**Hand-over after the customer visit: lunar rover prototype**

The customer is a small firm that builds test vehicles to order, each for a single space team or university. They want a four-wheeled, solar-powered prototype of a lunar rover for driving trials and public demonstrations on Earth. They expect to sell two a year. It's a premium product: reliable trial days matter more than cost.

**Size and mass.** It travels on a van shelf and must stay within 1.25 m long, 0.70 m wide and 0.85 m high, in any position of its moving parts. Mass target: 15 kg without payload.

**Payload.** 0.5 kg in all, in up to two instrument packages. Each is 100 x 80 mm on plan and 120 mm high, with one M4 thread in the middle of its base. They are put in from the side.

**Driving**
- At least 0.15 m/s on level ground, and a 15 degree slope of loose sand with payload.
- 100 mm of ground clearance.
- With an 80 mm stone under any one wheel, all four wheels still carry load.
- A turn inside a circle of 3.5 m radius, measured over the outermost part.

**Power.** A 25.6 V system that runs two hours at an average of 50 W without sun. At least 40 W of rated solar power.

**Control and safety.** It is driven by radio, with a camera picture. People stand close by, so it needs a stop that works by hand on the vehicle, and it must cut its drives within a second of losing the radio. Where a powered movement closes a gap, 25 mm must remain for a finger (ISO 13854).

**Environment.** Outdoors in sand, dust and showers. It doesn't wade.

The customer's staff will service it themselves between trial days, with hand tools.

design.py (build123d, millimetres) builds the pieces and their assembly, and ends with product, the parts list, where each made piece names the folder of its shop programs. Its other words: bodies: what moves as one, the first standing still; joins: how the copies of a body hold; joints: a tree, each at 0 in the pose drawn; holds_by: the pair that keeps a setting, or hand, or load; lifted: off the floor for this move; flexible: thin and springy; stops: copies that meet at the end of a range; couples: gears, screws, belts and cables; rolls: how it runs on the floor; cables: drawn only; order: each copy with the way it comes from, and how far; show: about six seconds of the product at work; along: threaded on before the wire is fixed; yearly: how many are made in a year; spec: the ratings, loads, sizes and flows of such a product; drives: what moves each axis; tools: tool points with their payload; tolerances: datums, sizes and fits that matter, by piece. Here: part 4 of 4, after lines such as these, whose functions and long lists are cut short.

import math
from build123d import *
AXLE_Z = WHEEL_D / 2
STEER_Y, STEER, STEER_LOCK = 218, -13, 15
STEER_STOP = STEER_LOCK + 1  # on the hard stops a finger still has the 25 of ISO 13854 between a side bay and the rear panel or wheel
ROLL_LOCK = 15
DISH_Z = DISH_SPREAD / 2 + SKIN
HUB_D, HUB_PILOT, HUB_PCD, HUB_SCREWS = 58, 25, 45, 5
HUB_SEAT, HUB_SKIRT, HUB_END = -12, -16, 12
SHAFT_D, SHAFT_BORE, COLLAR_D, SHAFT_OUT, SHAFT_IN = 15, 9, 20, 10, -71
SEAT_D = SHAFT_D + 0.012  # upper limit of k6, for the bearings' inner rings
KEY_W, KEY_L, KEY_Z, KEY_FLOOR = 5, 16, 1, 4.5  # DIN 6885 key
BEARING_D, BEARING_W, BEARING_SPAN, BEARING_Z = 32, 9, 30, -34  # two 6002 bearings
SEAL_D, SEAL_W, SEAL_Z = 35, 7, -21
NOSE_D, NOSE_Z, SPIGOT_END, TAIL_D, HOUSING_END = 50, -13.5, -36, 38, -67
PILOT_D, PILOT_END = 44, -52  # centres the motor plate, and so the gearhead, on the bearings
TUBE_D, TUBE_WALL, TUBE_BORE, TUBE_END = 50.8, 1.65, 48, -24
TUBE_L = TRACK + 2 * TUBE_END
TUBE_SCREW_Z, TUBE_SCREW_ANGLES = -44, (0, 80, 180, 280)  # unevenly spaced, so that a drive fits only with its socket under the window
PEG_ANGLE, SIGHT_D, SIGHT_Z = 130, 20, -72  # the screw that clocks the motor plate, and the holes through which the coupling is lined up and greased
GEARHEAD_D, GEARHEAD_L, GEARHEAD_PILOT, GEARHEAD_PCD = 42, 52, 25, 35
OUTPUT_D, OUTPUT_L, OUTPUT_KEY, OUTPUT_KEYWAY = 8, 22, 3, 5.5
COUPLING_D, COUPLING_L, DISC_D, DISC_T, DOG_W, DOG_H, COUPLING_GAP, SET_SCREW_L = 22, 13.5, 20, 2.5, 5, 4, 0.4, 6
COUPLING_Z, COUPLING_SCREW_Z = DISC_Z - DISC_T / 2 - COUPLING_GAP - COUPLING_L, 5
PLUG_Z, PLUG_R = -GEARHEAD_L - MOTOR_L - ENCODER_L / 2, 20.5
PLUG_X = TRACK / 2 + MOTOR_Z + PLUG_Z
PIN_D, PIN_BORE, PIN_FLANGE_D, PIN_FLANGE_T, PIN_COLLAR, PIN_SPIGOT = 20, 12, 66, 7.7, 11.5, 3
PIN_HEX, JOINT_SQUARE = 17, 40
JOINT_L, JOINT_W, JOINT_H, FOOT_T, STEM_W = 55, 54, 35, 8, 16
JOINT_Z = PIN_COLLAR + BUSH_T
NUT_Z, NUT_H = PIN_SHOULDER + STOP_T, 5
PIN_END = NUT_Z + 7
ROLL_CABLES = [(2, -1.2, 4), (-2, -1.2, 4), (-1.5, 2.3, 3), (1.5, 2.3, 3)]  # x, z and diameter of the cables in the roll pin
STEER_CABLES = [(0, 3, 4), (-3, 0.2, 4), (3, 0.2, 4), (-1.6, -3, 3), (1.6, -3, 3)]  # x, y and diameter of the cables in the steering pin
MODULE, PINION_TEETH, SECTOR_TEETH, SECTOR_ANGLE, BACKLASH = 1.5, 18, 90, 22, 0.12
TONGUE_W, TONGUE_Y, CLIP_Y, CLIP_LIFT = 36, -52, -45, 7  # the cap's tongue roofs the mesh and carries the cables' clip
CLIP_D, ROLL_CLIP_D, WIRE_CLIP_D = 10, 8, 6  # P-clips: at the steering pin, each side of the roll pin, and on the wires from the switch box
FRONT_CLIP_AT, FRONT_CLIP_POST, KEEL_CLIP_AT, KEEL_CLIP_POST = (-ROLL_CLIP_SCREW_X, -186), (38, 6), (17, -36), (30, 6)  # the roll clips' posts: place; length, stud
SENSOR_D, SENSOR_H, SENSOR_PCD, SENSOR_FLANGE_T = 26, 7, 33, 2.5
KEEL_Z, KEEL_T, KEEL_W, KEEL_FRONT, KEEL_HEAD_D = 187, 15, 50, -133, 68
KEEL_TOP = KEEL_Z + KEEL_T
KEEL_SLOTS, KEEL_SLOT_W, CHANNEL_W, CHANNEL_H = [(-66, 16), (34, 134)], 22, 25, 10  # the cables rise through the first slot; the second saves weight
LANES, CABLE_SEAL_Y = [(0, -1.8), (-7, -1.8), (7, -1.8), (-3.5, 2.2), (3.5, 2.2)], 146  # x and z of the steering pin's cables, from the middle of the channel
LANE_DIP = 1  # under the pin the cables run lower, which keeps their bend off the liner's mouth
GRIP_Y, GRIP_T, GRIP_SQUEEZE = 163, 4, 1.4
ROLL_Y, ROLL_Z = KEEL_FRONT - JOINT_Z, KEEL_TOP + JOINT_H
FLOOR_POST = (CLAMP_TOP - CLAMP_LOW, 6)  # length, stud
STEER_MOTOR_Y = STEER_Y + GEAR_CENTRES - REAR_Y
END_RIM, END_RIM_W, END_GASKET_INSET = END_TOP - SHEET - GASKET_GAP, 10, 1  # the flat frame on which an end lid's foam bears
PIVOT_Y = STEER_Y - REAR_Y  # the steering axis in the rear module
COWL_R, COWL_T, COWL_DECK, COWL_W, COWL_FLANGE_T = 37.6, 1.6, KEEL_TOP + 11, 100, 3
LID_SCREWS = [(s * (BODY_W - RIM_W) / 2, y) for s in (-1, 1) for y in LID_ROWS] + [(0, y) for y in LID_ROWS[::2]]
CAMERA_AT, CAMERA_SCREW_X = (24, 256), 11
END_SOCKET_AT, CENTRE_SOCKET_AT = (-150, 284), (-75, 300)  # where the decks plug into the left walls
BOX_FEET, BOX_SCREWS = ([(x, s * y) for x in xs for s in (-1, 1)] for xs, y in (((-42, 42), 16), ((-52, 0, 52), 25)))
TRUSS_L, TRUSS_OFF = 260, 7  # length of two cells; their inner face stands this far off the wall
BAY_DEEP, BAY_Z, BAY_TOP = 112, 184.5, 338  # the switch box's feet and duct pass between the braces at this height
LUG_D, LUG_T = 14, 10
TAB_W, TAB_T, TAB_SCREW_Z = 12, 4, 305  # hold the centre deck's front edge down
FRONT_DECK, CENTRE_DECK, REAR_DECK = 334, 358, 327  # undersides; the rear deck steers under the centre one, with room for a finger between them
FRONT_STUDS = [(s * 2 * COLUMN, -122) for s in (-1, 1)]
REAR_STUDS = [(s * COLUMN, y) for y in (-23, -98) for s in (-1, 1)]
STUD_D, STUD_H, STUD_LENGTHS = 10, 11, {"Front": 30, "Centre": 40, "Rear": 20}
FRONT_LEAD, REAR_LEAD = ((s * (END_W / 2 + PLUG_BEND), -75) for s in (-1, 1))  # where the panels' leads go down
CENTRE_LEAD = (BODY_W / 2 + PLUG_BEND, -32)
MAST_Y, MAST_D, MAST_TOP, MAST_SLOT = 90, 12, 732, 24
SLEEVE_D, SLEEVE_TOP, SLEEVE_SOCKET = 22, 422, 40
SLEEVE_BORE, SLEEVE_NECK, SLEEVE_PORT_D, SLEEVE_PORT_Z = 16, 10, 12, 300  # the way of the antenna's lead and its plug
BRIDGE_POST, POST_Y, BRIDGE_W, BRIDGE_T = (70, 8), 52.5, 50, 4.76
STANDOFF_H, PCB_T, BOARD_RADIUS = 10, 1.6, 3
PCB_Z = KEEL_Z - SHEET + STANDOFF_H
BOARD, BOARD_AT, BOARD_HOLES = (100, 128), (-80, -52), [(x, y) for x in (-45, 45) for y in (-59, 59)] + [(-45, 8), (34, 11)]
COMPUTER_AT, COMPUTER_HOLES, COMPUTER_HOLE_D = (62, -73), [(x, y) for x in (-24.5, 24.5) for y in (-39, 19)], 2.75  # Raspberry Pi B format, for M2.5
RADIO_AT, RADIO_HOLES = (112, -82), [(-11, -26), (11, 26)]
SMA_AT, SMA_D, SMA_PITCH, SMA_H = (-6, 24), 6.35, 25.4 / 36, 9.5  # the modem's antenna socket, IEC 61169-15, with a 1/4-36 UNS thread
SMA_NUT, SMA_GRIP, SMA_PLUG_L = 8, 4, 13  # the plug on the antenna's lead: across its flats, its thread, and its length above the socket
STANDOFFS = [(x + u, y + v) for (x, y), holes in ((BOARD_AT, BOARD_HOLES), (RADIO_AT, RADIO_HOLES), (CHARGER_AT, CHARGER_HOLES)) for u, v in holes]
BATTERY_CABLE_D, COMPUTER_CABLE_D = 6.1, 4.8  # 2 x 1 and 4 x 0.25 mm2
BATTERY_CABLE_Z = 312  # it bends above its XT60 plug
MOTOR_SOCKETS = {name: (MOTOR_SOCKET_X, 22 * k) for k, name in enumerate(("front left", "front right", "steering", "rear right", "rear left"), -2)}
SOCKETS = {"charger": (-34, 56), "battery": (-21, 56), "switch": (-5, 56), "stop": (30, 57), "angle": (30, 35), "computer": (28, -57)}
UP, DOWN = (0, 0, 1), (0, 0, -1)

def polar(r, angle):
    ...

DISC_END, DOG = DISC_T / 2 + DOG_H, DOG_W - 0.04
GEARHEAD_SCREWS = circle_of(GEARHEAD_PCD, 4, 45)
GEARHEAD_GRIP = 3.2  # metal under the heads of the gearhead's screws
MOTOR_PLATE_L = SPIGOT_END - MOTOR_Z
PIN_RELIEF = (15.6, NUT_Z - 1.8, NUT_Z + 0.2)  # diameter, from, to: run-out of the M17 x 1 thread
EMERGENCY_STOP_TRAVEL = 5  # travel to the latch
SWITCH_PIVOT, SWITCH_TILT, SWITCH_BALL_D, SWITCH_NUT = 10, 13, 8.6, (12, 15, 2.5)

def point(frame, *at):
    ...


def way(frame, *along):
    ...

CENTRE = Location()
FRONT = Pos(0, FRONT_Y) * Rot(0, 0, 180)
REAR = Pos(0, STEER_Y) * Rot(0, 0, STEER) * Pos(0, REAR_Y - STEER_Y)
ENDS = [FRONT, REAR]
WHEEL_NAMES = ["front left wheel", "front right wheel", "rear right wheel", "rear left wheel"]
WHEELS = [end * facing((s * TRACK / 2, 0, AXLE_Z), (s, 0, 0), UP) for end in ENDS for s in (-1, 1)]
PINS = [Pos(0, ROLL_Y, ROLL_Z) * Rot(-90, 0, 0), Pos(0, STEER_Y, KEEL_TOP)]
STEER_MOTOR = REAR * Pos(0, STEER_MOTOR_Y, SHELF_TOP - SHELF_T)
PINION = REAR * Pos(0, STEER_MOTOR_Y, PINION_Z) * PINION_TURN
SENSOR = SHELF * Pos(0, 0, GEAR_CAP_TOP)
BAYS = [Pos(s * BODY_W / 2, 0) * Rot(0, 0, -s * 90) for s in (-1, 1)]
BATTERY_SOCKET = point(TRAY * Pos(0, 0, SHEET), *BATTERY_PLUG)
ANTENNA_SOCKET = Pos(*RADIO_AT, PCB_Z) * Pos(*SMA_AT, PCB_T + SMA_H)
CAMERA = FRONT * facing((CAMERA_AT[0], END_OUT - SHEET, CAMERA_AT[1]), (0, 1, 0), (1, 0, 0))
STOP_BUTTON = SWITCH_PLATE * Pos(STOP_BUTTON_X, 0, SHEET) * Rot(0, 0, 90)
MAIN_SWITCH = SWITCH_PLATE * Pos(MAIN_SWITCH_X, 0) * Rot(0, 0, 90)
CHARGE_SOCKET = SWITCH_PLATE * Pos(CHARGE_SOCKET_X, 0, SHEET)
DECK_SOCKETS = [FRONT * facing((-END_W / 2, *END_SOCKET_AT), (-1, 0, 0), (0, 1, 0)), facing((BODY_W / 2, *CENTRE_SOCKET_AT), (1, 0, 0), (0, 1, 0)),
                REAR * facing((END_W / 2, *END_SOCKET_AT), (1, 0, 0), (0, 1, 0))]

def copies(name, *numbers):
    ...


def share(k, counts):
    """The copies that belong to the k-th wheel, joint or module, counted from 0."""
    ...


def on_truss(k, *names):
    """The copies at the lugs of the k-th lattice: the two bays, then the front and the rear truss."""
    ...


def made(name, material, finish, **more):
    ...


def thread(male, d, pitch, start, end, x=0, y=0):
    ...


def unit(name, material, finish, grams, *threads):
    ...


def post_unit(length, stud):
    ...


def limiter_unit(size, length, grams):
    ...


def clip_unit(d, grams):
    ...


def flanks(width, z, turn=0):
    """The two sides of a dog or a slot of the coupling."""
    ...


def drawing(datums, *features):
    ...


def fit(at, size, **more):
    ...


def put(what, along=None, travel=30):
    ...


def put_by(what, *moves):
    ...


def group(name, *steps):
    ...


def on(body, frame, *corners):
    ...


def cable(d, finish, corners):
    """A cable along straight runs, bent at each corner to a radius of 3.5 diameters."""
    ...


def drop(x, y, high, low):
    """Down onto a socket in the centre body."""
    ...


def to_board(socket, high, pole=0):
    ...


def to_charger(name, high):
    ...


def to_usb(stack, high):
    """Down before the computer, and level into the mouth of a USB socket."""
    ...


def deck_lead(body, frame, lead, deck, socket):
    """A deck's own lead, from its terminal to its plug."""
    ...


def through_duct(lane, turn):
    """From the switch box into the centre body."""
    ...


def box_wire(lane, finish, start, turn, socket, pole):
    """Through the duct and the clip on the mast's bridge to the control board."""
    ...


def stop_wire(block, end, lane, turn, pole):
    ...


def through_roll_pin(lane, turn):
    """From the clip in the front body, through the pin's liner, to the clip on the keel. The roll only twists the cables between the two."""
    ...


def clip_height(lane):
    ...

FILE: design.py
def through_steering_pin(lane, rise, high):
    """Through the clip, down the pin's liner, through the grip in the keel's channel and up through its slot. The steering only twists the cables in the pin, so they need no slack."""
    (x, y, d), (across, up) = STEER_CABLES[lane], LANES[lane]
    top, level = clip_height(lane), KEEL_Z + CHANNEL_H / 2 + up
    rear = on("rear", REAR, (x, STEER_MOTOR_Y + CLIP_Y + 22, top), (x, PIVOT_Y + y, top), (x, PIVOT_Y + y, KEEL_TOP + NUT_Z))
    return rear + on("centre", CENTRE, (x, STEER_Y + y, KEEL_TOP + PIN_COLLAR), (x, STEER_Y + y, level - LANE_DIP), (across, GRIP_Y + 2 * GRIP_T, level), (across, rise, level), (across, rise, high))


def from_wheel_motor(k, high):
    x = PLUG_X * (-1, 1)[k % 2]
    return on(("front", "rear")[k // 2], ENDS[k // 2], (x, 0, AXLE_Z + PLUG_R), (x, 0, high))


def socket_y(name):
    return BOARD_AT[1] + MOTOR_SOCKETS[name][1]


def wheel_steps(k):
    """Motor and bearing cartridge are joined on the bench, go into the axle tube as one, and are plugged in while the body is open."""
    frame, n = WHEELS[k], k + 1
    out, inward = way(frame, *UP), way(frame, *DOWN)
    bearings = [[f"Bearing inner ring-{2 * k + m}", f"Bearing outer ring-{2 * k + m}"] for m in (1, 2)]
    return [
        group(f"motor {n}", put(share(k, GEAR_MOTOR)), put(f"Coupling hub-{n}", out), put(f"Coupling screw, thread lock-{n}", way(frame, 1, 0, 0), 20),
              put(f"Motor plate-{n}", out), put(share(k, {"Gearhead screw, thread lock": 4}), out, 70), put(f"Coupling disc-{n}", out, 50)),
        group(f"spindle {n}", put(f"Wheel shaft-{n}"), put(bearings[0], inward, 60), put(f"Bearing spacer-{n}", inward, 50), put(bearings[1], inward), put(f"Shaft circlip-{n}", inward, 20)),
        group(f"drive {n}", put(f"Bearing housing-{n}"), put(f"@spindle {n}", out, 70), put(f"Bore circlip-{n}", out, 40), put(f"Shaft seal-{n}", out, 40), put(f"Key-{n}", way(frame, 1, 0, 0)),
              put(f"@motor {n}", inward, 60), put(f"Set screw, thread lock-{n}", way(frame, *polar(1, PEG_ANGLE), 0), 20)),
        put(f"Axle seal-{n}", out, 110), put(f"@drive {n}", out, 200),
        *[put(screw, way(frame, *polar(1, angle), 0), 20) for screw, angle in zip(share(k, {"Tube screw, thread lock": 4}), TUBE_SCREW_ANGLES)],
        group(f"wheel {n}", put(f"Hub-{n}"), put(f"Wheel dish-{2 * k + 1}", out, 60), put(f"Dish spacer-{n}", out), put(f"Wheel dish-{2 * k + 2}", out, 50),
              put(f"Hub ring-{n}", out, 50), put(share(k, {"Hub screw, thread lock": 5}), out, 50), {"put": [f"Rim filler-{n}"], "in_place": "poured"}, put(f"Tread-{n}", out, 80)),
        put(f"@wheel {n}", out, 60), put(f"Hub cap-{n}", out), put(f"Cap screw, thread lock-{n}", out, 40)]


def end_groups(k, name, yoke, *more):
    """The welded tub, the chassis and the lid of an end module."""
    left, right, inside = way(ENDS[k], -1, 0, 0), way(ENDS[k], 1, 0, 0), way(ENDS[k], 0, -1, 0)
    nuts, sides = share(k, {"Skirt nut": 4}), END_SIDES[2 * k:2 * k + 2]
    return [
        group(f"{name} side 1", put(sides[0]), put(nuts[:2], right, 10)),
        group(f"{name} side 2", put(sides[1]), put(nuts[2:], left, 10)),
        group(f"{name} tub", put(f"{name} tub-1"), put(on_truss(k + 2, "Truss nut"), inside, 10), *more, put(f"@{name} side 1", left), put(f"@{name} side 2", right), put(f"{name} rim-1", UP)),
        group(f"{name} chassis", put(f"{name} axle plate-1"), put(yoke, UP), put(share(k, {"Yoke screw, thread lock": 2}), DOWN), put(f"Floor post, thread lock-{k + 1}", DOWN)),
        group(f"{name} lid", put(f"{name} lid-1"), put(copies("Stud nut", *STUD_NUMBERS[2 * k]), DOWN), put(f"{name} gasket-1", DOWN))]


def socket_steps(n, at):
    return [put(f"Panel socket-{n}", way(at, *UP)), put(f"Socket nut-{n}", way(at, *DOWN), 20)]


def axle_steps(k, chassis, shift):
    """Clamps and chassis go in past the rim and are then shifted under it; the axle tube lines them up."""
    return [put_by(share(k, {"Axle clamp": 2}), (0, 0, 10), way(ENDS[k], 0, -END_RIM_W, 0), (0, 0, 190)), put_by(chassis, (0, 0, 10), way(ENDS[k], 0, shift, 0), (0, 0, 190)),
            put(share(k, {"Clamp screw, thread lock": 4}), UP, 140), put(share(k, {"Floor screw, thread lock": 5}), DOWN),
            put(f"Axle tube-{k + 1}", way(ENDS[k], 1, 0, 0), 300), put(share(k, {"Pinch screw, thread lock": 2}), UP, 180)]


def lid_steps(k, name):
    screws = share(k, {"Skirt screw, thread lock": 4})
    return [put(f"@{name} lid", UP, 130), put(screws[:2], way(ENDS[k], -1, 0, 0), 20), put(screws[2:], way(ENDS[k], 1, 0, 0), 20)]


def bay_steps(k):
    outward = way(BAYS[k], 0, 1, 0)
    return [group(f"bay {k + 1}", put(f"Side bay-{k + 1}"), put(on_truss(k, "Truss sleeve"), outward, 130)), put(f"@bay {k + 1}", outward, 60), put(on_truss(k, "Truss screw, thread lock"), outward, 130)]


def deck_group(name, frame, sleeves):
    return group(f"{name} deck", put(frame), sleeves, put(f"{name} panel-1", UP, 10), put(f"{name} solar cells-1", UP, 10))


def end_deck_steps(k, name, studs):
    """The truss and its panel go on, and come off, as one, with their lead unplugged."""
    outward = way(ENDS[k], 0, 1, 0)
    return [deck_group(name, f"{name} truss-1", put(on_truss(k + 2, "Truss sleeve"), outward, 130)), put(f"@{name} deck", outward, 280),
            put(on_truss(k + 2, "Truss screw, thread lock"), outward, 130), put(share(0, {f"{name} stud": len(studs)}), UP, 40)]


PCB_TOP = PCB_Z + PCB_T
SOCKET_TOP = PCB_TOP + 7
LOW_LANE, HIGH_LANE = (ROLL_Z + z for x, z, d in ROLL_CABLES[::2])
STUD_NUMBERS = [(1, 2), (3, 4), (5, 6, 7, 8)]
GEAR_MOTOR = {"Gearhead": 1, "Motor with encoder": 1, "Output shaft": 1}
TURNS_WITH_WHEEL = {"Wheel dish": 2, "Dish spacer": 1, "Tread": 1, "Hub": 1, "Hub ring": 1, "Hub screw, thread lock": 5, "Hub cap": 1, "Cap screw, thread lock": 1, "Key": 1, "Wheel shaft": 1, "Bearing inner ring": 2,
                    "Bearing spacer": 1, "Shaft circlip": 1, "Output shaft": 1, "Coupling hub": 1, "Coupling screw, thread lock": 1, "Coupling disc": 1, "Rim filler": 1}
IN_END_MODULE = {"Axle tube": 1, "Axle clamp": 2, "Clamp screw, thread lock": 4, "Pinch screw, thread lock": 2, "Yoke screw, thread lock": 2, "Floor post, thread lock": 1, "Floor screw, thread lock": 5, "Skirt nut": 4, "Skirt screw, thread lock": 4,
                 "Gearhead": 2, "Motor with encoder": 2, "Gearhead screw, thread lock": 8, "Motor plate": 2, "Bearing housing": 2, "Tube screw, thread lock": 8, "Set screw, thread lock": 2,
                 "Bearing outer ring": 4, "Bore circlip": 2, "Shaft seal": 2, "Axle seal": 2}
END_SKIN = ("axle plate-1", "tub-1", "side-1", "socket side-1", "rim-1", "lid-1", "gasket-1", "truss-1", "panel-1", "solar cells-1")
END_SIDES = ("Front socket side-1", "Front side-1", "Rear side-1", "Rear socket side-1")
TRUSS_FIXINGS = ("Truss nut", "Truss sleeve", "Truss screw, thread lock")
DECK_CONNECTOR = {"Panel socket": 1, "Socket nut": 1, "Deck plug": 1}
SHEET_METAL, BAR, HARD_BAR, STAINLESS = "aluminium 5052-H32", "aluminium 6061-T6", "aluminium 7075-T6", "stainless steel 303"
ANODISED, HARD_ANODISED = "black anodised aluminium", "dark grey anodised aluminium"
FOAM = ("foam", "black rubber")
BLACK, DYED, WHITE, CELL_BLUE = "#1c1b1d paint", "#1c1b1d plastic", "#f1f0ec plastic", "#5c606c plastic"
MOTOR = "planetary gear motor 42 mm, 24 V, 20 W, 488:1, 12 rpm, 7.5 N m, with encoder and suppression capacitors"
STOP_UNIT, SWITCH_UNIT = "emergency stop button 22 mm, 30 mm head, twist release, 2 NC", "main switch, toggle with M12 bush, on-off, 10 A 30 V DC"
PANEL_SOCKET = "M8 panel socket, 3 poles, A-coded, IP67, M10 x 0.75 body with nut, 60 V, 3 A"
ANTENNA = "glass-fibre collinear antenna 2.4 GHz, 12 x 350, 0.6 m lead with SMA plug"
SWITCH_BOOT = "half boot for a toggle switch, silicone, with its nut M12 x 1"

product = {
    "name": "Solar lunar rover prototype",
    "yearly": 2,
    "pieces": {
        **made("Wheel dish", SHEET_METAL, "aluminium"), **made("Tread", SHEET_METAL, "aluminium"), **made("Hub ring", SHEET_METAL, "aluminium"), **made("Dish spacer", BAR, "aluminium"),
        **made("Hub", BAR, "aluminium"), **made("Hub cap", BAR, ANODISED), **made("Wheel shaft", STAINLESS, "stainless steel"), **made("Bearing spacer", BAR, "aluminium"),
        **made("Bearing housing", BAR, ANODISED), **made("Motor plate", BAR, "aluminium"), **made("Axle tube", BAR, ANODISED), **made("Axle clamp", BAR, "aluminium"),
        **made("Front axle plate", BAR, "aluminium"), **made("Rear axle plate", BAR, "aluminium"), **made("Roll yoke", BAR, "aluminium"), **made("Steering yoke", BAR, "aluminium"),
        **made("Keel", BAR, ANODISED), **made("Joint housing", BAR, "aluminium"), **made("Joint pin", HARD_BAR, HARD_ANODISED, threads=[thread(True, PIN_HEX, 1, PIN_RELIEF[2], PIN_END)]),
        **made("Stop plate", HARD_BAR, "aluminium"),
        **made("Steering sector", HARD_BAR, HARD_ANODISED), **made("Steering pinion", "alloy steel 42CrMo4", "blackened steel"),
        **made("Front tub", SHEET_METAL, "#4b3a2c paint"), **made("Front side", SHEET_METAL, BLACK), **made("Front lid", SHEET_METAL, BLACK),
        **made("Rear tub", SHEET_METAL, BLACK), **made("Rear side", SHEET_METAL, BLACK), **made("Rear lid", SHEET_METAL, BLACK),
        **made("Centre tub", SHEET_METAL, BLACK), **made("Front wall", SHEET_METAL, BLACK), **made("Rear wall", SHEET_METAL, BLACK), **made("Centre lid", SHEET_METAL, BLACK),
        **made("Battery tray", SHEET_METAL, "aluminium"), **made("Mast bridge", BAR, "aluminium"), **made("Battery pad", *FOAM), **made("Lid gasket", *FOAM),
        **made("Cable seal", *FOAM), **made("Pin seal", *FOAM), **made("Dust ring", *FOAM),
        **made("Side bay", "PA12", WHITE), **made("Front truss", "PA12", WHITE), **made("Rear truss", "PA12", WHITE), **made("Deck frame", "PA12", WHITE),
        **made("Front panel", "PC", "#b4b7bf plastic"), **made("Centre panel", "PC", "#b4b7bf plastic"), **made("Rear panel", "PC", "#b4b7bf plastic"),
        **made("Mast sleeve", BAR, "white paint"), **made("Control board", "FR4", "green plastic"),
        **made("Gear cap", BAR, "aluminium"), **made("Steering cowl", "PA12", DYED), **made("Keel cover", SHEET_METAL, BLACK),
        **made("Front socket side", SHEET_METAL, BLACK), **made("Rear socket side", SHEET_METAL, BLACK),
        **made("Front gasket", *FOAM), **made("Rear gasket", *FOAM), **made("Axle seal", *FOAM), **made("Flange seal", *FOAM),
        **made("Switch box", "PA12", DYED), **made("Switch plate", SHEET_METAL, "yellow paint"),
        **made("Coupling hub", HARD_BAR, HARD_ANODISED), **made("Coupling disc", "phosphor bronze", "bronze"), **made("Front rim", SHEET_METAL, BLACK), **made("Rear rim", SHEET_METAL, BLACK),
        **made("Box gasket", *FOAM), **made("Duct seal", *FOAM), **made("Cable grip", "rubber EPDM", "black rubber"),

        "Gearhead": unit(MOTOR, "steel", "steel", 300, *[thread(False, 4, 0.7, 0, -9, x, y) for x, y in GEARHEAD_SCREWS]),
        "Motor with encoder": unit(MOTOR, "steel", "blackened steel", 180),
        "Output shaft": unit(MOTOR, "steel", "steel", 14),
        "Bearing inner ring": {"bought": "BEARING 6002"}, "Bearing outer ring": {"bought": "BEARING 6002"},
        "Pinion bearing inner ring": {"bought": "BEARING 6803"}, "Pinion bearing outer ring": {"bought": "BEARING 6803"},
        "Shaft circlip": {**unit("shaft circlip DIN 471 15 x 1, groove 14.3 x 1.1", "spring steel", "blackened steel", 0.7), "flexible": True},
        "Bore circlip": {**unit("bore circlip DIN 472 32 x 1.2, groove 33.7 x 1.3", "spring steel", "blackened steel", 2.3), "flexible": True},
        "Shaft seal": unit("rotary shaft seal 20 x 35 x 7, type AS, nbr", "rubber", "black rubber", 10),
        "Key": unit("parallel key DIN6885 A 5 x 5 x 16, steel C45", "steel C45", "steel", 2.9),
        "Bush": unit("flanged plain bush 20 x 23 x 16.5, flange 30, plastic", "filled pa6 with solid lubricant", "dark grey plastic", 3.1),
        "Lock nut, thread lock": unit("shaft nut KM3, M17 x 1", "steel", "steel", 13, thread(False, PIN_HEX, 1, 0, NUT_H)),
        "Stop pin": unit("hardened dowel pin 6 m6 x 24, steel, ISO 8734", "hardened steel, 60 HRC", "ground steel", 5.3),
        **{name: {"bought": "ISO2338 4x12"} for name in ("Dowel", "Gear cap dowel")}, **{f"{name} screw, thread lock": {"bought": "ISO4026 M3x6"} for name in ("Set", "Coupling")},
        "Floor post, thread lock": post_unit(*FLOOR_POST), "Bridge post, thread lock": post_unit(*BRIDGE_POST),
        "Front clip post, thread lock": post_unit(*FRONT_CLIP_POST), "Keel clip post, thread lock": post_unit(*KEEL_CLIP_POST),
        **{f"{name} sleeve": limiter_unit(4, LUG_T, 0.75) for name in ("Truss", "Box")}, "Tab sleeve": limiter_unit(4, TAB_T, 0.43), "Cowl sleeve": limiter_unit(3, COWL_FLANGE_T, 0.26),
        **{f"{name} spacer": unit("aluminium round spacer M3 x 3, plain, outside 6", "aluminium", "aluminium", 0.16) for name in ("Lid", "Nose")},
        "Clip spacer": unit("aluminium round spacer M4 x 7, plain, outside 8", "aluminium", "aluminium", 0.7),
        "Cable clip": clip_unit(CLIP_D, 0.85), "Roll cable clip": clip_unit(ROLL_CLIP_D, 0.75), "Wire clip": clip_unit(WIRE_CLIP_D, 0.65), "Clip washer": {"bought": "ISO7089 M4"},
        "Pin liner": {**unit("PTFE tube 12 x 11, cut to length, flared on a warm cone and slit", "PTFE", WHITE, 3.7), "flexible": True},
        "Rim filler": unit("epoxy resin filled with microballoons, 0.7 g/cm3", "resin", "#b9bcc0 plastic", 5.6),
        **{f"{name} screw, thread lock": {"bought": "ISO7380 M3x5"} for name in ("Skirt", "Board", "Camera", "Plate")},
        **{f"{name} screw, thread lock": {"bought": "ISO7380 M3x8"} for name in ("Lid", "Sensor", "Cowl")},
        "Computer screw, thread lock": {"bought": "ISO7380 M2.5x5"}, "Nose screw, thread lock": {"bought": "ISO7380 M3x10"},
        **{f"{name} screw, thread lock": {"bought": "ISO7380 M4x8"} for name in ("Mast", "Cover", "Wire clip")},
        **{f"{name} screw, thread lock": {"bought": "ISO7380 M4x10"} for name in ("Tube", "Keel", "Floor", "Bridge", "Tab", "Roll clip")},
        **{f"{name} screw, thread lock": {"bought": "ISO7380 M4x16"} for name in ("Truss", "Box", "Clip")},
        "Hub screw, thread lock": {"bought": "ISO7380 M4x20"},
        "Gearhead screw, thread lock": {"bought": "ISO4762 M4x10"},
        "Gear cap screw, thread lock": {"bought": "ISO4762 M4x25"},
        **{name: {"bought": "ISO4762 M5x16"} for name in ("Housing screw, thread lock", "Clamp screw, thread lock", "Cap screw, thread lock")},
        "Steering pin screw, thread lock": {"bought": "ISO7380 M5x20"},
        "Roll pin screw, thread lock": {"bought": "ISO4762 M5x20"},
        "Pinch screw, thread lock": {"bought": "ISO4762 M5x25"},
        "Yoke screw, thread lock": {"bought": "ISO4762 M6x20"},
        **{name: {"bought": "CLINCH M3"} for name in ("Lid nut", "Skirt nut", "Cowl nut")},
        **{name: {"bought": "CLINCH M4"} for name in ("Truss nut", "Stud nut", "Tab nut", "Box nut")},
        "Standoff": {"bought": "STANDOFF M3x10"}, "Computer standoff": {"bought": "STANDOFF M2.5x10"}, **{f"{name} insert": {"bought": "INSERT M3x4"} for name in ("Box", "Cowl")},
        **{f"{name} stud": unit(f"thumb screw M4 x {length}, head 10, with nylon locking patch", "steel", "black plastic", 4, thread(True, 4, 0.7, 0, -length)) for name, length in STUD_LENGTHS.items()},
        "Mast grommet": {**unit("rubber grommet for a 27 mm hole, 27 x 21, 1.5 mm panel", "rubber", "black rubber", 2.2), "flexible": True},
        "Main switch nut": unit(SWITCH_BOOT, "brass", "nickel", 1.7, thread(False, 12, 1, 0, 2.5)), "Main switch boot": unit(SWITCH_BOOT, "silicone", "black rubber", 1.2),
        "Panel socket": unit(PANEL_SOCKET, "brass, nickel plated", "nickel", 6.2, thread(True, 10, 0.75, -12, 0), thread(False, 8, 1, -4, 3)),
        "Socket nut": unit(PANEL_SOCKET, "brass, nickel plated", "nickel", 1, thread(False, 10, 0.75, 0, 2.5)),
        "Deck plug": unit("M8 angled cable plug, 3 poles, A-coded, IP67, 60 V, 3 A", "pa66", "black plastic", 5.9, thread(True, 8, 1, -3.5, 3)),
        "Socket cap": unit("screw cap for an M8 socket", "pa66", "black plastic", 0.6, thread(True, 8, 1, -2, 3)),

        "Antenna mast": unit(ANTENNA, "glass fibre", WHITE, 60),
        "Antenna plug": unit(ANTENNA, "brass, nickel plated", "nickel", 3, thread(False, SMA_D, SMA_PITCH, -SMA_GRIP, 0)),
        "Front solar cells": unit("flexible solar laminate 36 V 14 W", "PET", CELL_BLUE, 95),
        "Centre solar cells": unit("flexible solar laminate 36 V 16 W", "PET", CELL_BLUE, 105),
        "Rear solar cells": unit("flexible solar laminate 36 V 15 W", "PET", CELL_BLUE, 105),
        "Battery": unit("LiFePO4 battery 25.6 V 4.5 Ah with protection board and thermistor, XT60 socket", "ABS", "#20304a plastic", 1150),
        "Computer": unit("single-board computer 5 V 5 W with inertial sensor, 85 x 56", "FR4", "green plastic", 55),
        "Radio modem": unit("radio modem module 2.4 GHz, 5 V 2 W, USB, SMA connector for an external antenna", "FR4", "blue plastic", 20, thread(True, SMA_D, SMA_PITCH, PCB_T + 3, PCB_T + SMA_H, *SMA_AT)),
        "Charge controller": unit("solar charge controller module, four inputs of 36 V, 29.2 V 2 A", "FR4", "blue plastic", 90),
        "Camera": unit("HD camera 5 V 1 W, 30 x 30, S-mount lens, two M3 holes in its front, JST GH socket and a loose lead to USB-A", "aluminium", "black plastic", 30, *[thread(False, 3, 0.5, 0, -6, s * CAMERA_SCREW_X) for s in (-1, 1)]),
        "Steering angle sensor": unit("touchless absolute angle sensor 3.3 V, 360 degrees, 12 bit, analogue output, 1 m lead", "PBT", "black plastic", 10),
        "Sensor magnet": unit("diametric magnet in an aluminium holder for an 8 mm bore", "aluminium", "aluminium", 2),
        "Stop button body": unit(STOP_UNIT, "PA6", "yellow plastic", 14, thread(True, 22, 1.5, -0.5, -13)),
        "Stop button head": unit(STOP_UNIT, "PA6", "red plastic", 9),
        "Stop button nut": unit(STOP_UNIT, "PA6", "black plastic", 4, thread(False, 22, 1.5, -2, -8)),
        "Stop button contacts": unit(STOP_UNIT, "PA6", "black plastic", 28),
        "Main switch body": unit(SWITCH_UNIT, "bakelite", "black plastic", 20, thread(True, 12, 1, 0, 12)),
        "Main switch lever": unit(SWITCH_UNIT, "brass", "chrome", 5),
    },
    "bodies": {
        "centre": ["Centre tub-1"],
        "front": [*[f"Front {name}" for name in END_SKIN], *share(0, IN_END_MODULE), *on_truss(2, *TRUSS_FIXINGS), *copies("Front stud", 1, 2), *copies("Stud nut", 1, 2),
                  "Roll yoke-1", "Pin seal-1", "Joint pin-1", *share(0, {"Roll pin screw, thread lock": 4}), "Stop plate-1", "Lock nut, thread lock-1",
                  "Flange seal-1", "Camera-1", *copies("Camera screw, thread lock", 1, 2), *share(0, DECK_CONNECTOR),
                  "Pin liner-1", "Front clip post, thread lock-1", "Roll cable clip-1", "Clip washer-1", "Roll clip screw, thread lock-1"],
        "rear": [*[f"Rear {name}" for name in END_SKIN], *share(1, IN_END_MODULE), *on_truss(3, *TRUSS_FIXINGS), *share(0, {"Rear stud": 4}), *share(1, {"Stud nut": 4}),
                 "Steering yoke-1", *share(1, {"Joint housing": 1, "Bush": 2, "Stop pin": 1, "Dowel": 2, "Housing screw, thread lock": 4}), *share(4, {"Gearhead": 1, "Motor with encoder": 1, "Gearhead screw, thread lock": 4}),
                 "Gear cap-1", *share(0, {"Pinion bearing outer ring": 2, "Gear cap dowel": 2, "Gear cap screw, thread lock": 2, "Sensor screw, thread lock": 2, "Cowl nut": 4, "Cowl sleeve": 4, "Cowl screw, thread lock": 4}),
                 "Steering angle sensor-1", "Cable clip-1", "Clip spacer-1", "Clip washer-3", "Clip screw, thread lock-1", "Steering cowl-1", "Dust ring-2", *share(2, DECK_CONNECTOR),
                 "Cowl insert-1", "Nose spacer-1", "Nose screw, thread lock-1"],
        **{name: share(k, TURNS_WITH_WHEEL) for k, name in enumerate(WHEEL_NAMES)},
        "steering pinion": ["Steering pinion-1", *copies("Pinion bearing inner ring", 1, 2), "Sensor magnet-1", "Output shaft-5"],
        "stop button": ["Stop button head-1"],
        "main switch": ["Main switch lever-1"],
    },
    "joins": [
        # TIG: the corners of the three boxes, and the end bodies' rims, whose beads are dressed flush
        *[["Centre tub-1", wall, "weld"] for wall in ("Front wall-1", "Rear wall-1")],
        *[[f"{end} tub-1", f"{end} {side}-1", "weld"] for end in ("Front", "Rear") for side in ("side", "socket side")],
        *[[f"{end} rim-1", f"{end} {wall}-1", "weld"] for end in ("Front", "Rear") for wall in ("tub", "side", "socket side")],
        # TIG: 24 stitches of 15 in the groove between a wheel's two dishes, laid crosswise, carry the bracing load
        *[[*share(k, {"Wheel dish": 2}), "weld"] for k in range(4)],
        # Toughened epoxy all over the conversion-coated skirts and the filler between them; the rolled tread is sprung open, laid round them and strapped tight until it has set
        *[[f"{name}-{k + 1}", dish, "glue"] for name in ("Tread", "Rim filler") for k in range(4) for dish in share(k, {"Wheel dish": 2})],
        *[[sleeve, seat, "press"] for seat, sleeves in {
            **{truss: on_truss(k, "Truss sleeve") for k, truss in enumerate(("Side bay-1", "Side bay-2", "Front truss-1", "Rear truss-1"))}, "Deck frame-1": share(0, {"Tab sleeve": 2}),
            "Switch box-1": share(0, {"Box sleeve": 4, "Box insert": len(BOX_SCREWS)}), "Steering cowl-1": share(0, {"Cowl sleeve": 4, "Cowl insert": 1})}.items() for sleeve in sleeves],
        *[[nut, sheet, "press"] for sheet, nuts in {
            "Centre tub-1": share(0, {"Lid nut": 6, "Truss nut": 8, "Box nut": 4, "Standoff": len(STANDOFFS), "Computer standoff": 4}), "Front wall-1": ["Lid nut-7", *copies("Tab nut", 1, 2)], "Rear wall-1": ["Lid nut-8"],
            "Front tub-1": on_truss(2, "Truss nut"), "Rear tub-1": on_truss(3, "Truss nut") + share(0, {"Cowl nut": 4}),
            **{side: share(k, {"Skirt nut": 2}) for k, side in enumerate(END_SIDES)},
            **{lid: copies("Stud nut", *numbers) for lid, numbers in zip(("Front lid-1", "Centre lid-1", "Rear lid-1"), STUD_NUMBERS)}}.items() for nut in nuts],
        *[[part, f"Joint housing-{k + 1}", "press"] for k in range(2) for part in share(k, {"Bush": 2, "Stop pin": 1})],
        *[[dowel, seat, "press"] for k, seat in enumerate(("Keel-1", "Steering yoke-1")) for dowel in share(k, {"Dowel": 2})],
        *[[dowel, "Steering yoke-1", "press"] for dowel in copies("Gear cap dowel", 1, 2)],
        ["Pinion bearing inner ring-1", "Steering pinion-1", "press"], ["Pinion bearing inner ring-2", "Steering pinion-1", "glue"], ["Sensor magnet-1", "Steering pinion-1", "glue"],
        *[[ring, f"Wheel shaft-{k + 1}", "press"] for k in range(4) for ring in share(k, {"Bearing inner ring": 2})],
        *[[f"Shaft seal-{n}", f"Bearing housing-{n}", "press"] for n in (1, 2, 3, 4)],
        *[[clamp, f"Axle tube-{k + 1}", "clamp"] for k in range(2) for clamp in share(k, {"Axle clamp": 2})],
        *[[f"Pin liner-{n}", f"Joint pin-{n}", "snap"] for n in (1, 2)],
        # Contact adhesive on the foam, epoxy round the antenna's foot; the elastic silicone under the cells and the panels is drawn without its thickness
        *[[f"{name} solar cells-1", f"{name} panel-1", "glue"] for name in ("Front", "Centre", "Rear")],
        ["Front panel-1", "Front truss-1", "glue"], ["Centre panel-1", "Deck frame-1", "glue"], ["Rear panel-1", "Rear truss-1", "glue"],
        ["Battery pad-1", "Mast bridge-1", "glue"], ["Cable seal-1", "Keel-1", "glue"], ["Pin seal-1", "Roll yoke-1", "glue"], ["Dust ring-1", "Front wall-1", "glue"],
        ["Dust ring-2", "Steering cowl-1", "glue"], ["Flange seal-1", "Front tub-1", "glue"], *[[f"Axle seal-{n}", side, "glue"] for n, side in enumerate(END_SIDES, 1)],
        *[[f"{end} gasket-1", f"{end} lid-1", "glue"] for end in ("Front", "Rear")], ["Lid gasket-1", "Centre lid-1", "glue"], ["Antenna mast-1", "Mast sleeve-1", "glue"],
        ["Box gasket-1", "Switch plate-1", "glue"], ["Duct seal-1", "Centre tub-1", "glue"], *[[grip, "Keel-1", "glue"] for grip in copies("Cable grip", 1, 2)],
    ],
    "joints": [
        # Uneven ground moves the roll joint, with all four wheels down; on a level floor one wheel has to lift
        {"name": "body roll", "type": "hinge", "on": "centre", "moves": "front", "at": [0, ROLL_Y, ROLL_Z], "axis": [0, 1, 0], "range": [-ROLL_LOCK, ROLL_LOCK], "holds_by": "load", "lifted": True},
        {"name": "steering", "type": "hinge", "on": "centre", "moves": "rear", "at": [0, STEER_Y, KEEL_TOP], "axis": [0, 0, 1], "range": [-STEER_LOCK - STEER, STEER_LOCK - STEER]},
        *[{"name": name, "type": "hinge", "on": ("front", "rear")[k // 2], "moves": name, "at": point(WHEELS[k], 0, 0, 0), "axis": way(ENDS[k // 2], (-1, 1)[k // 2], 0, 0)} for k, name in enumerate(WHEEL_NAMES)],
        {"name": "steering pinion", "type": "hinge", "on": "rear", "moves": "steering pinion", "at": point(PINION, 0, 0, 0), "axis": [0, 0, 1]},
        {"name": "stop button", "type": "slide", "on": "centre", "moves": "stop button", "at": point(STOP_BUTTON, 0, 0, 10), "axis": [-1, 0, 0], "range": [0, EMERGENCY_STOP_TRAVEL], "holds_by": ["Stop button head-1", "Stop button body-1"]},
        {"name": "main switch", "type": "hinge", "on": "centre", "moves": "main switch", "at": point(MAIN_SWITCH, 0, 0, SWITCH_PIVOT), "axis": way(MAIN_SWITCH, 0, 1, 0), "range": [0, 2 * SWITCH_TILT],
         "holds_by": ["Main switch lever-1", "Main switch body-1"]},
    ],
    "stops": [*[{"joint": "body roll", "at": s * ROLL_LOCK, "between": ["Stop plate-1", "Stop pin-1"]} for s in (-1, 1)],
              *[{"joint": "steering", "at": s * STEER_STOP - STEER, "between": ["Stop pin-2", "Steering sector-1"]} for s in (-1, 1)]],
    "couples": [{"follows": "steering pinion", "drive": "steering", "ratio": SECTOR_TEETH / PINION_TEETH, "between": ["Steering pinion-1", "Steering sector-1"]}],
    "rolls": {"along": [0, -1, 0], "wheels": [[name, f"Tread-{k + 1}"] for k, name in enumerate(WHEEL_NAMES)]},
    "drives": [*[{"joint": name, "by": [f"Gearhead-{k + 1}", f"Output shaft-{k + 1}"], "rated": 3.5, "peak": 7.5, "speed": 72} for k, name in enumerate(WHEEL_NAMES)],
               {"joint": "steering", "by": ["Gearhead-5", "Output shaft-5"], "rated": 16, "peak": 34, "speed": 14}],
    "tools": [{"on": "Side bay-1", "at": point(BAYS[0], TRUSS_L / 4, TRUSS_OFF + BAY_DEEP / 2, BAY_Z), "payload_kg": 0.5}],
    # Rails
    #   25.6 V, 7.5 A fuse: battery -> fuse -> main switch -> control board; the charge controller feeds it with 2 A at most, from the three laminates or from a 36 V supply at the charging socket
    #   25.6 V drive rail, 4.3 A: through two relays in series, each with its coil on a contact of its own in the stop button; the controller breaks both coils too, after 0.5 s without a radio command.
    #     The stop button's wires and the coils have a fuse of their own, 1 A
    #     A resistor charges the rail before the second relay closes. With the relays off, the rail lies on a 3.3 ohm resistor, which brakes all five motors
    #   5 V, 2 A: converter on the control board, for its controller, the computer, the radio and the camera; the controller gives the encoders and the angle sensor 3.3 V
    # Loads
    #   four wheel motors and the steering motor, 0.85 A at most each, which is the gearhead's 7.5 N m: a bridge driver each on the control board; one six-core cable each, which also carries the encoder
    #   steering angle sensor: its three-core lead to an analogue input; the pinion turns 80 degrees each way at most, so the angle is known at power-up
    #   stop button: four wires, main switch: two wires to the control board; charging socket: two-core cable to the charge controller
    #   laminates: each deck's lead plugs into a socket in its body, whose cable runs to the charge controller
    #   computer: four-core cable from the control board; camera and radio: USB from the computer; antenna: its own coaxial lead, down the mast's sleeve, screwed onto the radio's SMA socket
    # Plugs on the control board: battery XT30, main switch JST VH, computer Micro-Fit; JST XH with 2 poles for the charge controller, 3 for the angle sensor, 4 for the stop button and 6 for each motor.
    #   Only the motors' plugs are alike, and they have one pin-out
    # Cores: battery 1 mm2, main switch AWG 16, stop button AWG 22, computer, charge controller and charging socket 0.25 mm2; motors, angle sensor and laminates 0.08 mm2
    # The camera's lead goes through the roll pin first, with its small plug ahead. The other cables that cross a joint are threaded with bare contacts, which then snap into their plug's housing
    "cables": [
        *[cable(4, "black rubber", from_wheel_motor(k, LOW_LANE) + through_roll_pin(k, turn) + on("centre", CENTRE, (x, KEEL_CLIP_AT[1] + turn, LOW_LANE)) + to_board(MOTOR_SOCKETS[name], high))
          for k, (name, turn, x, high) in enumerate((("front left", 26, -50, LOW_LANE + 8), ("front right", 21, -37, LOW_LANE)))],
        cable(4, "black rubber", from_wheel_motor(2, clip_height(1)) + through_steering_pin(1, socket_y("rear right"), 222) + to_board(MOTOR_SOCKETS["rear right"], 222)),
        cable(4, "black rubber", from_wheel_motor(3, clip_height(0)) + through_steering_pin(0, socket_y("rear left"), 222) + to_board(MOTOR_SOCKETS["rear left"], 222)),
        cable(4, "black rubber", on("rear", STEER_MOTOR, (PLUG_R, 0, PLUG_Z), (68, 0, PLUG_Z)) + on("rear", REAR, (68, STEER_MOTOR_Y, clip_height(2)))
              + through_steering_pin(2, socket_y("steering"), 222) + to_board(MOTOR_SOCKETS["steering"], 222)),
        cable(3, "grey rubber", on("rear", SENSOR, (-SENSOR_D / 2, 0, 4), (-36, 0, 4), (-36, -23, 16)) + through_steering_pin(3, BOARD_AT[1] + SOCKETS["angle"][1], 222) + to_board(SOCKETS["angle"], 222)),
        deck_lead("front", FRONT, FRONT_LEAD, FRONT_DECK, END_SOCKET_AT), deck_lead("centre", CENTRE, CENTRE_LEAD, CENTRE_DECK, CENTRE_SOCKET_AT), deck_lead("rear", REAR, REAR_LEAD, REAR_DECK, END_SOCKET_AT),
        cable(3, "red rubber", on("front", DECK_SOCKETS[0], (0, 0, -15), (0, 0, -40)) + on("front", FRONT, (-30, -105, 255), (1.5, -110, HIGH_LANE)) + through_roll_pin(2, 24)
              + on("centre", CENTRE, (125, 10, HIGH_LANE)) + to_charger("front", HIGH_LANE)),
        cable(3, "red rubber", on("centre", DECK_SOCKETS[1], (0, 0, -15), (0, 0, -30)) + on("centre", CENTRE, (134, 20, 232)) + to_charger("centre", 232)),
        cable(3, "red rubber", on("rear", DECK_SOCKETS[2], (0, 0, -15), (0, 0, -32)) + on("rear", REAR, (45, STEER_MOTOR_Y + CLIP_Y + 22, clip_height(4))) + through_steering_pin(4, 0, 250)
              + on("centre", CENTRE, (118, 10, 250)) + to_charger("rear", 250)),
        cable(4, "red rubber", on("centre", CHARGE_SOCKET, (0, 0, -15), (0, 0, -58)) + through_duct(6, 20) + to_charger("supply", 274)),
        cable(4, "red rubber", to_charger("battery", 262)[::-1] + on("centre", CENTRE, (92, -28, 262), (BOARD_AT[0] + SOCKETS["charger"][0], -28, 262)) + to_board(SOCKETS["charger"], 262)),
        cable(BATTERY_CABLE_D, "red rubber", drop(*BATTERY_SOCKET[:2], BATTERY_CABLE_Z, BATTERY_SOCKET[2])[::-1] + to_board(SOCKETS["battery"], BATTERY_CABLE_Z)),
        *[box_wire(lane, "red rubber", on("centre", MAIN_SWITCH, (x, 0, -28), (x, 0, -48)), turn, "switch", pole) for lane, (x, turn, pole) in enumerate(((0, 38, -2), (-9.5, 36, 2)))],
        stop_wire(1, 1, 2, 16, -1.25), stop_wire(1, -1, 3, 18, -3.75), stop_wire(-1, 1, 4, 12, 3.75), stop_wire(-1, -1, 5, 14, 1.25),
        cable(COMPUTER_CABLE_D, "grey rubber", to_board(SOCKETS["computer"], 278)[::-1] + drop(COMPUTER_AT[0] - 24.5, COMPUTER_AT[1] - 26, 278, PCB_TOP + 8.5)),
        cable(3, "grey rubber", on("front", CAMERA, (0, 0, -24), (0, 0, -60), (-25, 6, -135)) + through_roll_pin(3, 16) + to_usb(1, 228)),
        cable(3, "grey rubber", to_usb(19, 228)[::-1] + drop(RADIO_AT[0] + 5, RADIO_AT[1] - 24, 228, PCB_TOP + 7)),

        cable(3, "black rubber", drop(*point(ANTENNA_SOCKET, 0, 0, 0)[:2], SLEEVE_PORT_Z, PCB_TOP + SMA_H + SMA_PLUG_L)[::-1] + on("centre", CENTRE, (0, MAST_Y - 50, SLEEVE_PORT_Z)) + drop(0, MAST_Y, SLEEVE_PORT_Z, SLEEVE_TOP - SLEEVE_SOCKET - 9)),
    ],
    "order": [
        put("Centre tub-1"), put(share(0, {"Standoff": len(STANDOFFS), "Computer standoff": 4}), DOWN, 20), put(on_truss(0, "Truss nut"), (1, 0, 0), 10), put(on_truss(1, "Truss nut") + share(0, {"Box nut": 4}), (-1, 0, 0), 10),
        group("front wall", put("Front wall-1"), put(copies("Tab nut", 1, 2), (0, 1, 0), 10)), put("@front wall", (0, -1, 0)), put("Rear wall-1", (0, 1, 0)),
        *[put_by(f"Lid nut-{n}", (0, 0, -10), (-x / 2, -y / 2, 0), (0, 0, 30)) for n, (x, y) in enumerate(LID_SCREWS, 1)],
        group("keel", put("Keel-1"), put(["Cable seal-1", "Cable grip-1"], DOWN), put("Cable grip-2", DOWN)), put("@keel", (0, 1, 0), 300), put(share(0, {"Keel screw, thread lock": 6}), DOWN), put(copies("Dowel", 1, 2), UP, 140),
        group("roll housing", put("Joint housing-1"), put("Bush-2", (0, 1, 0)), put("Stop pin-1", (0, 1, 0))),
        put_by("@roll housing", (0, 0, 10), (0, 20, 0), (0, 0, 130)), put_by(share(0, {"Housing screw, thread lock": 4}), (0, 0, 60), (0, 20, 0), (0, 0, 80)), put("Bush-1", (0, -1, 0)), put("Dust ring-1", (0, -1, 0)),
        *[group(f"pin {n}", put(f"Joint pin-{n}"), put(f"Pin liner-{n}", way(at, *DOWN), 100)) for n, at in enumerate(PINS, 1)],
        put("@pin 2", UP), put(share(0, {"Steering pin screw, thread lock": 4}), DOWN),

        *end_groups(0, "Front", "Roll yoke-1"),
        group("front module", put("@Front tub"), *axle_steps(0, "@Front chassis", END_RIM_W), put("@pin 1", (0, 1, 0)), put_by(share(0, {"Roll pin screw, thread lock": 4}), (0, -40, 0), (0, 0, 110)),
              put("Flange seal-1", (0, 1, 0), 90), put_by("Camera-1", (0, 20, 0), (0, 0, 80)), put(copies("Camera screw, thread lock", 1, 2), (0, -1, 0)),
              *socket_steps(1, DECK_SOCKETS[0])),
        put("@front module", (0, -1, 0), 100), put_by("Stop plate-1", (0, 20, 0), (0, 0, 130)), put_by("Lock nut, thread lock-1", (0, 20, 0), (0, 0, 130)),

        *end_groups(1, "Rear", "Steering yoke-1", put(share(0, {"Cowl nut": 4}), way(REAR, 0, 1, 0), 10)),
        group("steering housing", put("Joint housing-2"), put("Bush-3", DOWN), put("Bush-4", UP), put("Stop pin-2", UP)),
        group("pinion", put("Steering pinion-1"), put(["Pinion bearing inner ring-1", "Pinion bearing outer ring-1"], DOWN)),
        group("steering head", put("@Rear chassis"), put(copies("Dowel", 3, 4), way(REAR, 0, -1, 0)), put("@steering housing", way(REAR, 0, -1, 0)), put(share(1, {"Housing screw, thread lock": 4}), way(REAR, 0, -1, 0), 50),
              put(copies("Gear cap dowel", 1, 2), UP), put(share(4, GEAR_MOTOR), DOWN, 170), put(share(4, {"Gearhead screw, thread lock": 4}), UP), put("@pinion", UP)),
        group("cowl", put("Steering cowl-1"), put("Cowl insert-1", UP, 10), put(share(0, {"Cowl sleeve": 4}), way(REAR, 0, -1, 0), 10), put("Dust ring-2", DOWN, 100)),
        group("rear module", put("@Rear tub"), put("@cowl", way(REAR, 0, -1, 0), 60), put(share(0, {"Cowl screw, thread lock": 4}), way(REAR, 0, -1, 0)), *axle_steps(1, "@steering head", END_RIM_W / 2),
              *socket_steps(3, DECK_SOCKETS[2])),
        put("@rear module", UP, 220), put("Steering sector-1", UP, 50), put("Lock nut, thread lock-2", UP), put(["Pinion bearing inner ring-2", "Pinion bearing outer ring-2"], UP),
        put("Gear cap-1", UP, 50), put(copies("Gear cap screw, thread lock", 1, 2), UP, 50), put("Sensor magnet-1", UP), put("Steering angle sensor-1", UP), put(copies("Sensor screw, thread lock", 1, 2), UP),

        put(["Control board-1", "Computer-1", "Radio modem-1", "Charge controller-1"], UP, 160), put(share(0, {"Board screw, thread lock": len(STANDOFFS), "Computer screw, thread lock": 4}), UP, 140),
        put_by("Battery tray-1", (0, 0, 70), (0, -25, 0), (0, 0, 70)), put(share(0, {"Bridge post, thread lock": 4}), UP, 140), put("Battery-1", UP, 130),
        group("mast", put("Mast bridge-1"), put("Battery pad-1", DOWN), put("Mast sleeve-1", UP), put(share(0, {"Mast screw, thread lock": 4}), UP, 150), put("Antenna mast-1", UP, 60)),
        put_by("@mast", (0, 0, 10), (0, -15, 0), (0, 0, 60)), put(share(0, {"Bridge screw, thread lock": 4}), UP, 60), put("Antenna plug-1", UP, 130),
        *socket_steps(2, DECK_SOCKETS[1]), put("Duct seal-1", (1, 0, 0)), *bay_steps(0), *bay_steps(1),
        group("switch box", put("Switch box-1"), put(share(0, {"Box insert": len(BOX_SCREWS)}), (1, 0, 0), 10), put(share(0, {"Box sleeve": 4}), (1, 0, 0), 110)),
        put("@switch box", (1, 0, 0), 130), put(share(0, {"Box screw, thread lock": 4}), (1, 0, 0), 130),
        group("switch plate", put("Switch plate-1"), put("Box gasket-1", (-1, 0, 0)), put(["Stop button body-1", "Stop button head-1"], (1, 0, 0)), put("Stop button nut-1", (-1, 0, 0)), put("Stop button contacts-1", (-1, 0, 0)),
              put_by(["Main switch body-1", "Main switch lever-1"], (-13, 0, 0), (-39, 0, 9)), put_by(["Main switch nut-1", "Main switch boot-1"], (12, 0, 0), (30, 0, -7)),
              *socket_steps(4, CHARGE_SOCKET), put("Socket cap-1", (1, 0, 0))),
        put("@switch plate", (1, 0, 0), 80), put(share(0, {"Plate screw, thread lock": len(BOX_SCREWS)}), (1, 0, 0)),
        *[step for k in range(4) for step in wheel_steps(k)],

        # The cables are threaded now, and then clamped
        put_by("Pin seal-1", (0, -20, 0), (0, 0, 100)), put(["Front clip post, thread lock-1", "Keel clip post, thread lock-1", "Clip spacer-1"], UP, 140),
        put([*copies("Roll cable clip", 1, 2), "Cable clip-1", "Wire clip-1"], UP, 110), put(share(0, {"Clip washer": 4}), UP, 110),
        put([*copies("Roll clip screw, thread lock", 1, 2), "Clip screw, thread lock-1", "Wire clip screw, thread lock-1"], UP, 110),
        put("Keel cover-1", DOWN, 80), put(share(0, {"Cover screw, thread lock": 3}), DOWN, 80),

        group("centre lid", put("Centre lid-1"), put(copies("Stud nut", 3, 4), DOWN, 10), put("Mast grommet-1", UP, 10), put("Lid gasket-1", DOWN), put(share(0, {"Lid spacer": 8}), DOWN, 10)),
        put("@centre lid", UP, 420), put(share(0, {"Lid screw, thread lock": 8}), UP), *lid_steps(0, "Front"), put("Nose spacer-1", UP), *lid_steps(1, "Rear"), put("Nose screw, thread lock-1", UP),
        deck_group("Centre", "Deck frame-1", put(copies("Tab sleeve", 1, 2), (0, -1, 0), 10)), put("@Centre deck", UP, 440), put(copies("Centre stud", 1, 2), UP, 50), put(copies("Tab screw, thread lock", 1, 2), (0, -1, 0)),
        *end_deck_steps(0, "Front", FRONT_STUDS), *end_deck_steps(1, "Rear", REAR_STUDS),
        *[put(f"Deck plug-{n}", way(at, *UP), 20) for n, at in enumerate(DECK_SOCKETS, 1)],
    ],
    "show": [
        {"move": {"steering": -STEER, "roll": 150}, "seconds": 1.2},
        {"move": {"roll": 400}, "seconds": 1.4},
        {"move": {"steering": STEER_LOCK - STEER, "roll": 640}, "seconds": 1.4},
        {"move": {"steering": -STEER, "body roll": ROLL_LOCK / 2, "roll": 850}, "seconds": 1.2},
        {"move": {"steering": 0, "body roll": 0, "roll": 1000}, "seconds": 1},
    ],
    # Sizes are drawn at the limit of most material, so H and h give the fits; positions are to the datum bore or journal
    "tolerances": {
        "Bearing housing": drawing([((NOSE_D + TUBE_BORE) / 4, 0, TUBE_END), (BEARING_D / 2, 0, BEARING_Z)], fit((0, 0, BEARING_Z), "H7", ra=0.8),
                                   fit((SEAL_D / 2, 0, SEAL_Z + SEAL_W / 2), "H8", position=0.05, ra=1.6), fit((TUBE_BORE / 2, 0, TUBE_END - 6), "h8", position=0.05),
                                   fit((PILOT_D / 2, 0, SPIGOT_END - 3), "h8", position=0.05)),
        "Wheel shaft": drawing([((COLLAR_D + SHAFT_D) / 4, 0, HUB_SEAT), (SEAT_D / 2, 0, BEARING_Z)], fit((SEAT_D / 2, 0, BEARING_Z), "h6", ra=0.8),
                               fit((COLLAR_D / 2, 0, SEAL_Z), "h9", position=0.05, ra=0.8), fit((-SHAFT_D / 2, 0, KEY_Z), "h7", position=0.05), *flanks(DOG_W, SHAFT_IN + DOG_H / 2, 90)),
        "Motor plate": drawing([(GEARHEAD_PCD / 2, 0, 0), (PILOT_D / 2, 0, MOTOR_PLATE_L - 3)], fit((PILOT_D / 2, 0, MOTOR_PLATE_L - 3), "H8"),
                               fit((GEARHEAD_PILOT / 2, 0, GEARHEAD_GRIP / 2), "H8", position=0.05), fit((TUBE_BORE / 2, 0, MOTOR_PLATE_L - 3), "h8", position=0.05)),
        "Hub": drawing([(HUB_PILOT / 2, 0, HUB_SEAT), (-SHAFT_D / 2, 0, 0)], fit((-SHAFT_D / 2, 0, 0), "H7"), fit((HUB_PILOT / 2, 0, 1 - DISH_Z), "h8", position=0.05)),
        "Axle tube": drawing([], *[fit((TUBE_BORE / 2, 0, s * (TUBE_L / 2 - 6)), "H9") for s in (-1, 1)]),
        "Coupling hub": drawing([], fit((-OUTPUT_D / 2, 0, COUPLING_SCREW_Z), "H7"), *flanks(DOG_W, COUPLING_L - DOG_H / 2)),
        "Coupling disc": drawing([], *flanks(DOG, DISC_END - DOG_H / 2, 90), *flanks(DOG, DOG_H / 2 - DISC_END)),
        "Joint pin": drawing([(JOINT_SQUARE / 2, 0, 0), (PIN_D / 2, 0, JOINT_Z + JOINT_L / 2)], fit((PIN_D / 2, 0, JOINT_Z + JOINT_L / 2), "h8", ra=0.8), fit((PIN_D / 2, 0, -1), "h8", position=0.05)),
    },
    "spec": {"grams": 15000, "volts": 25.6, "watts": 50, "run_hours": 2, "use": "outdoor"},
}
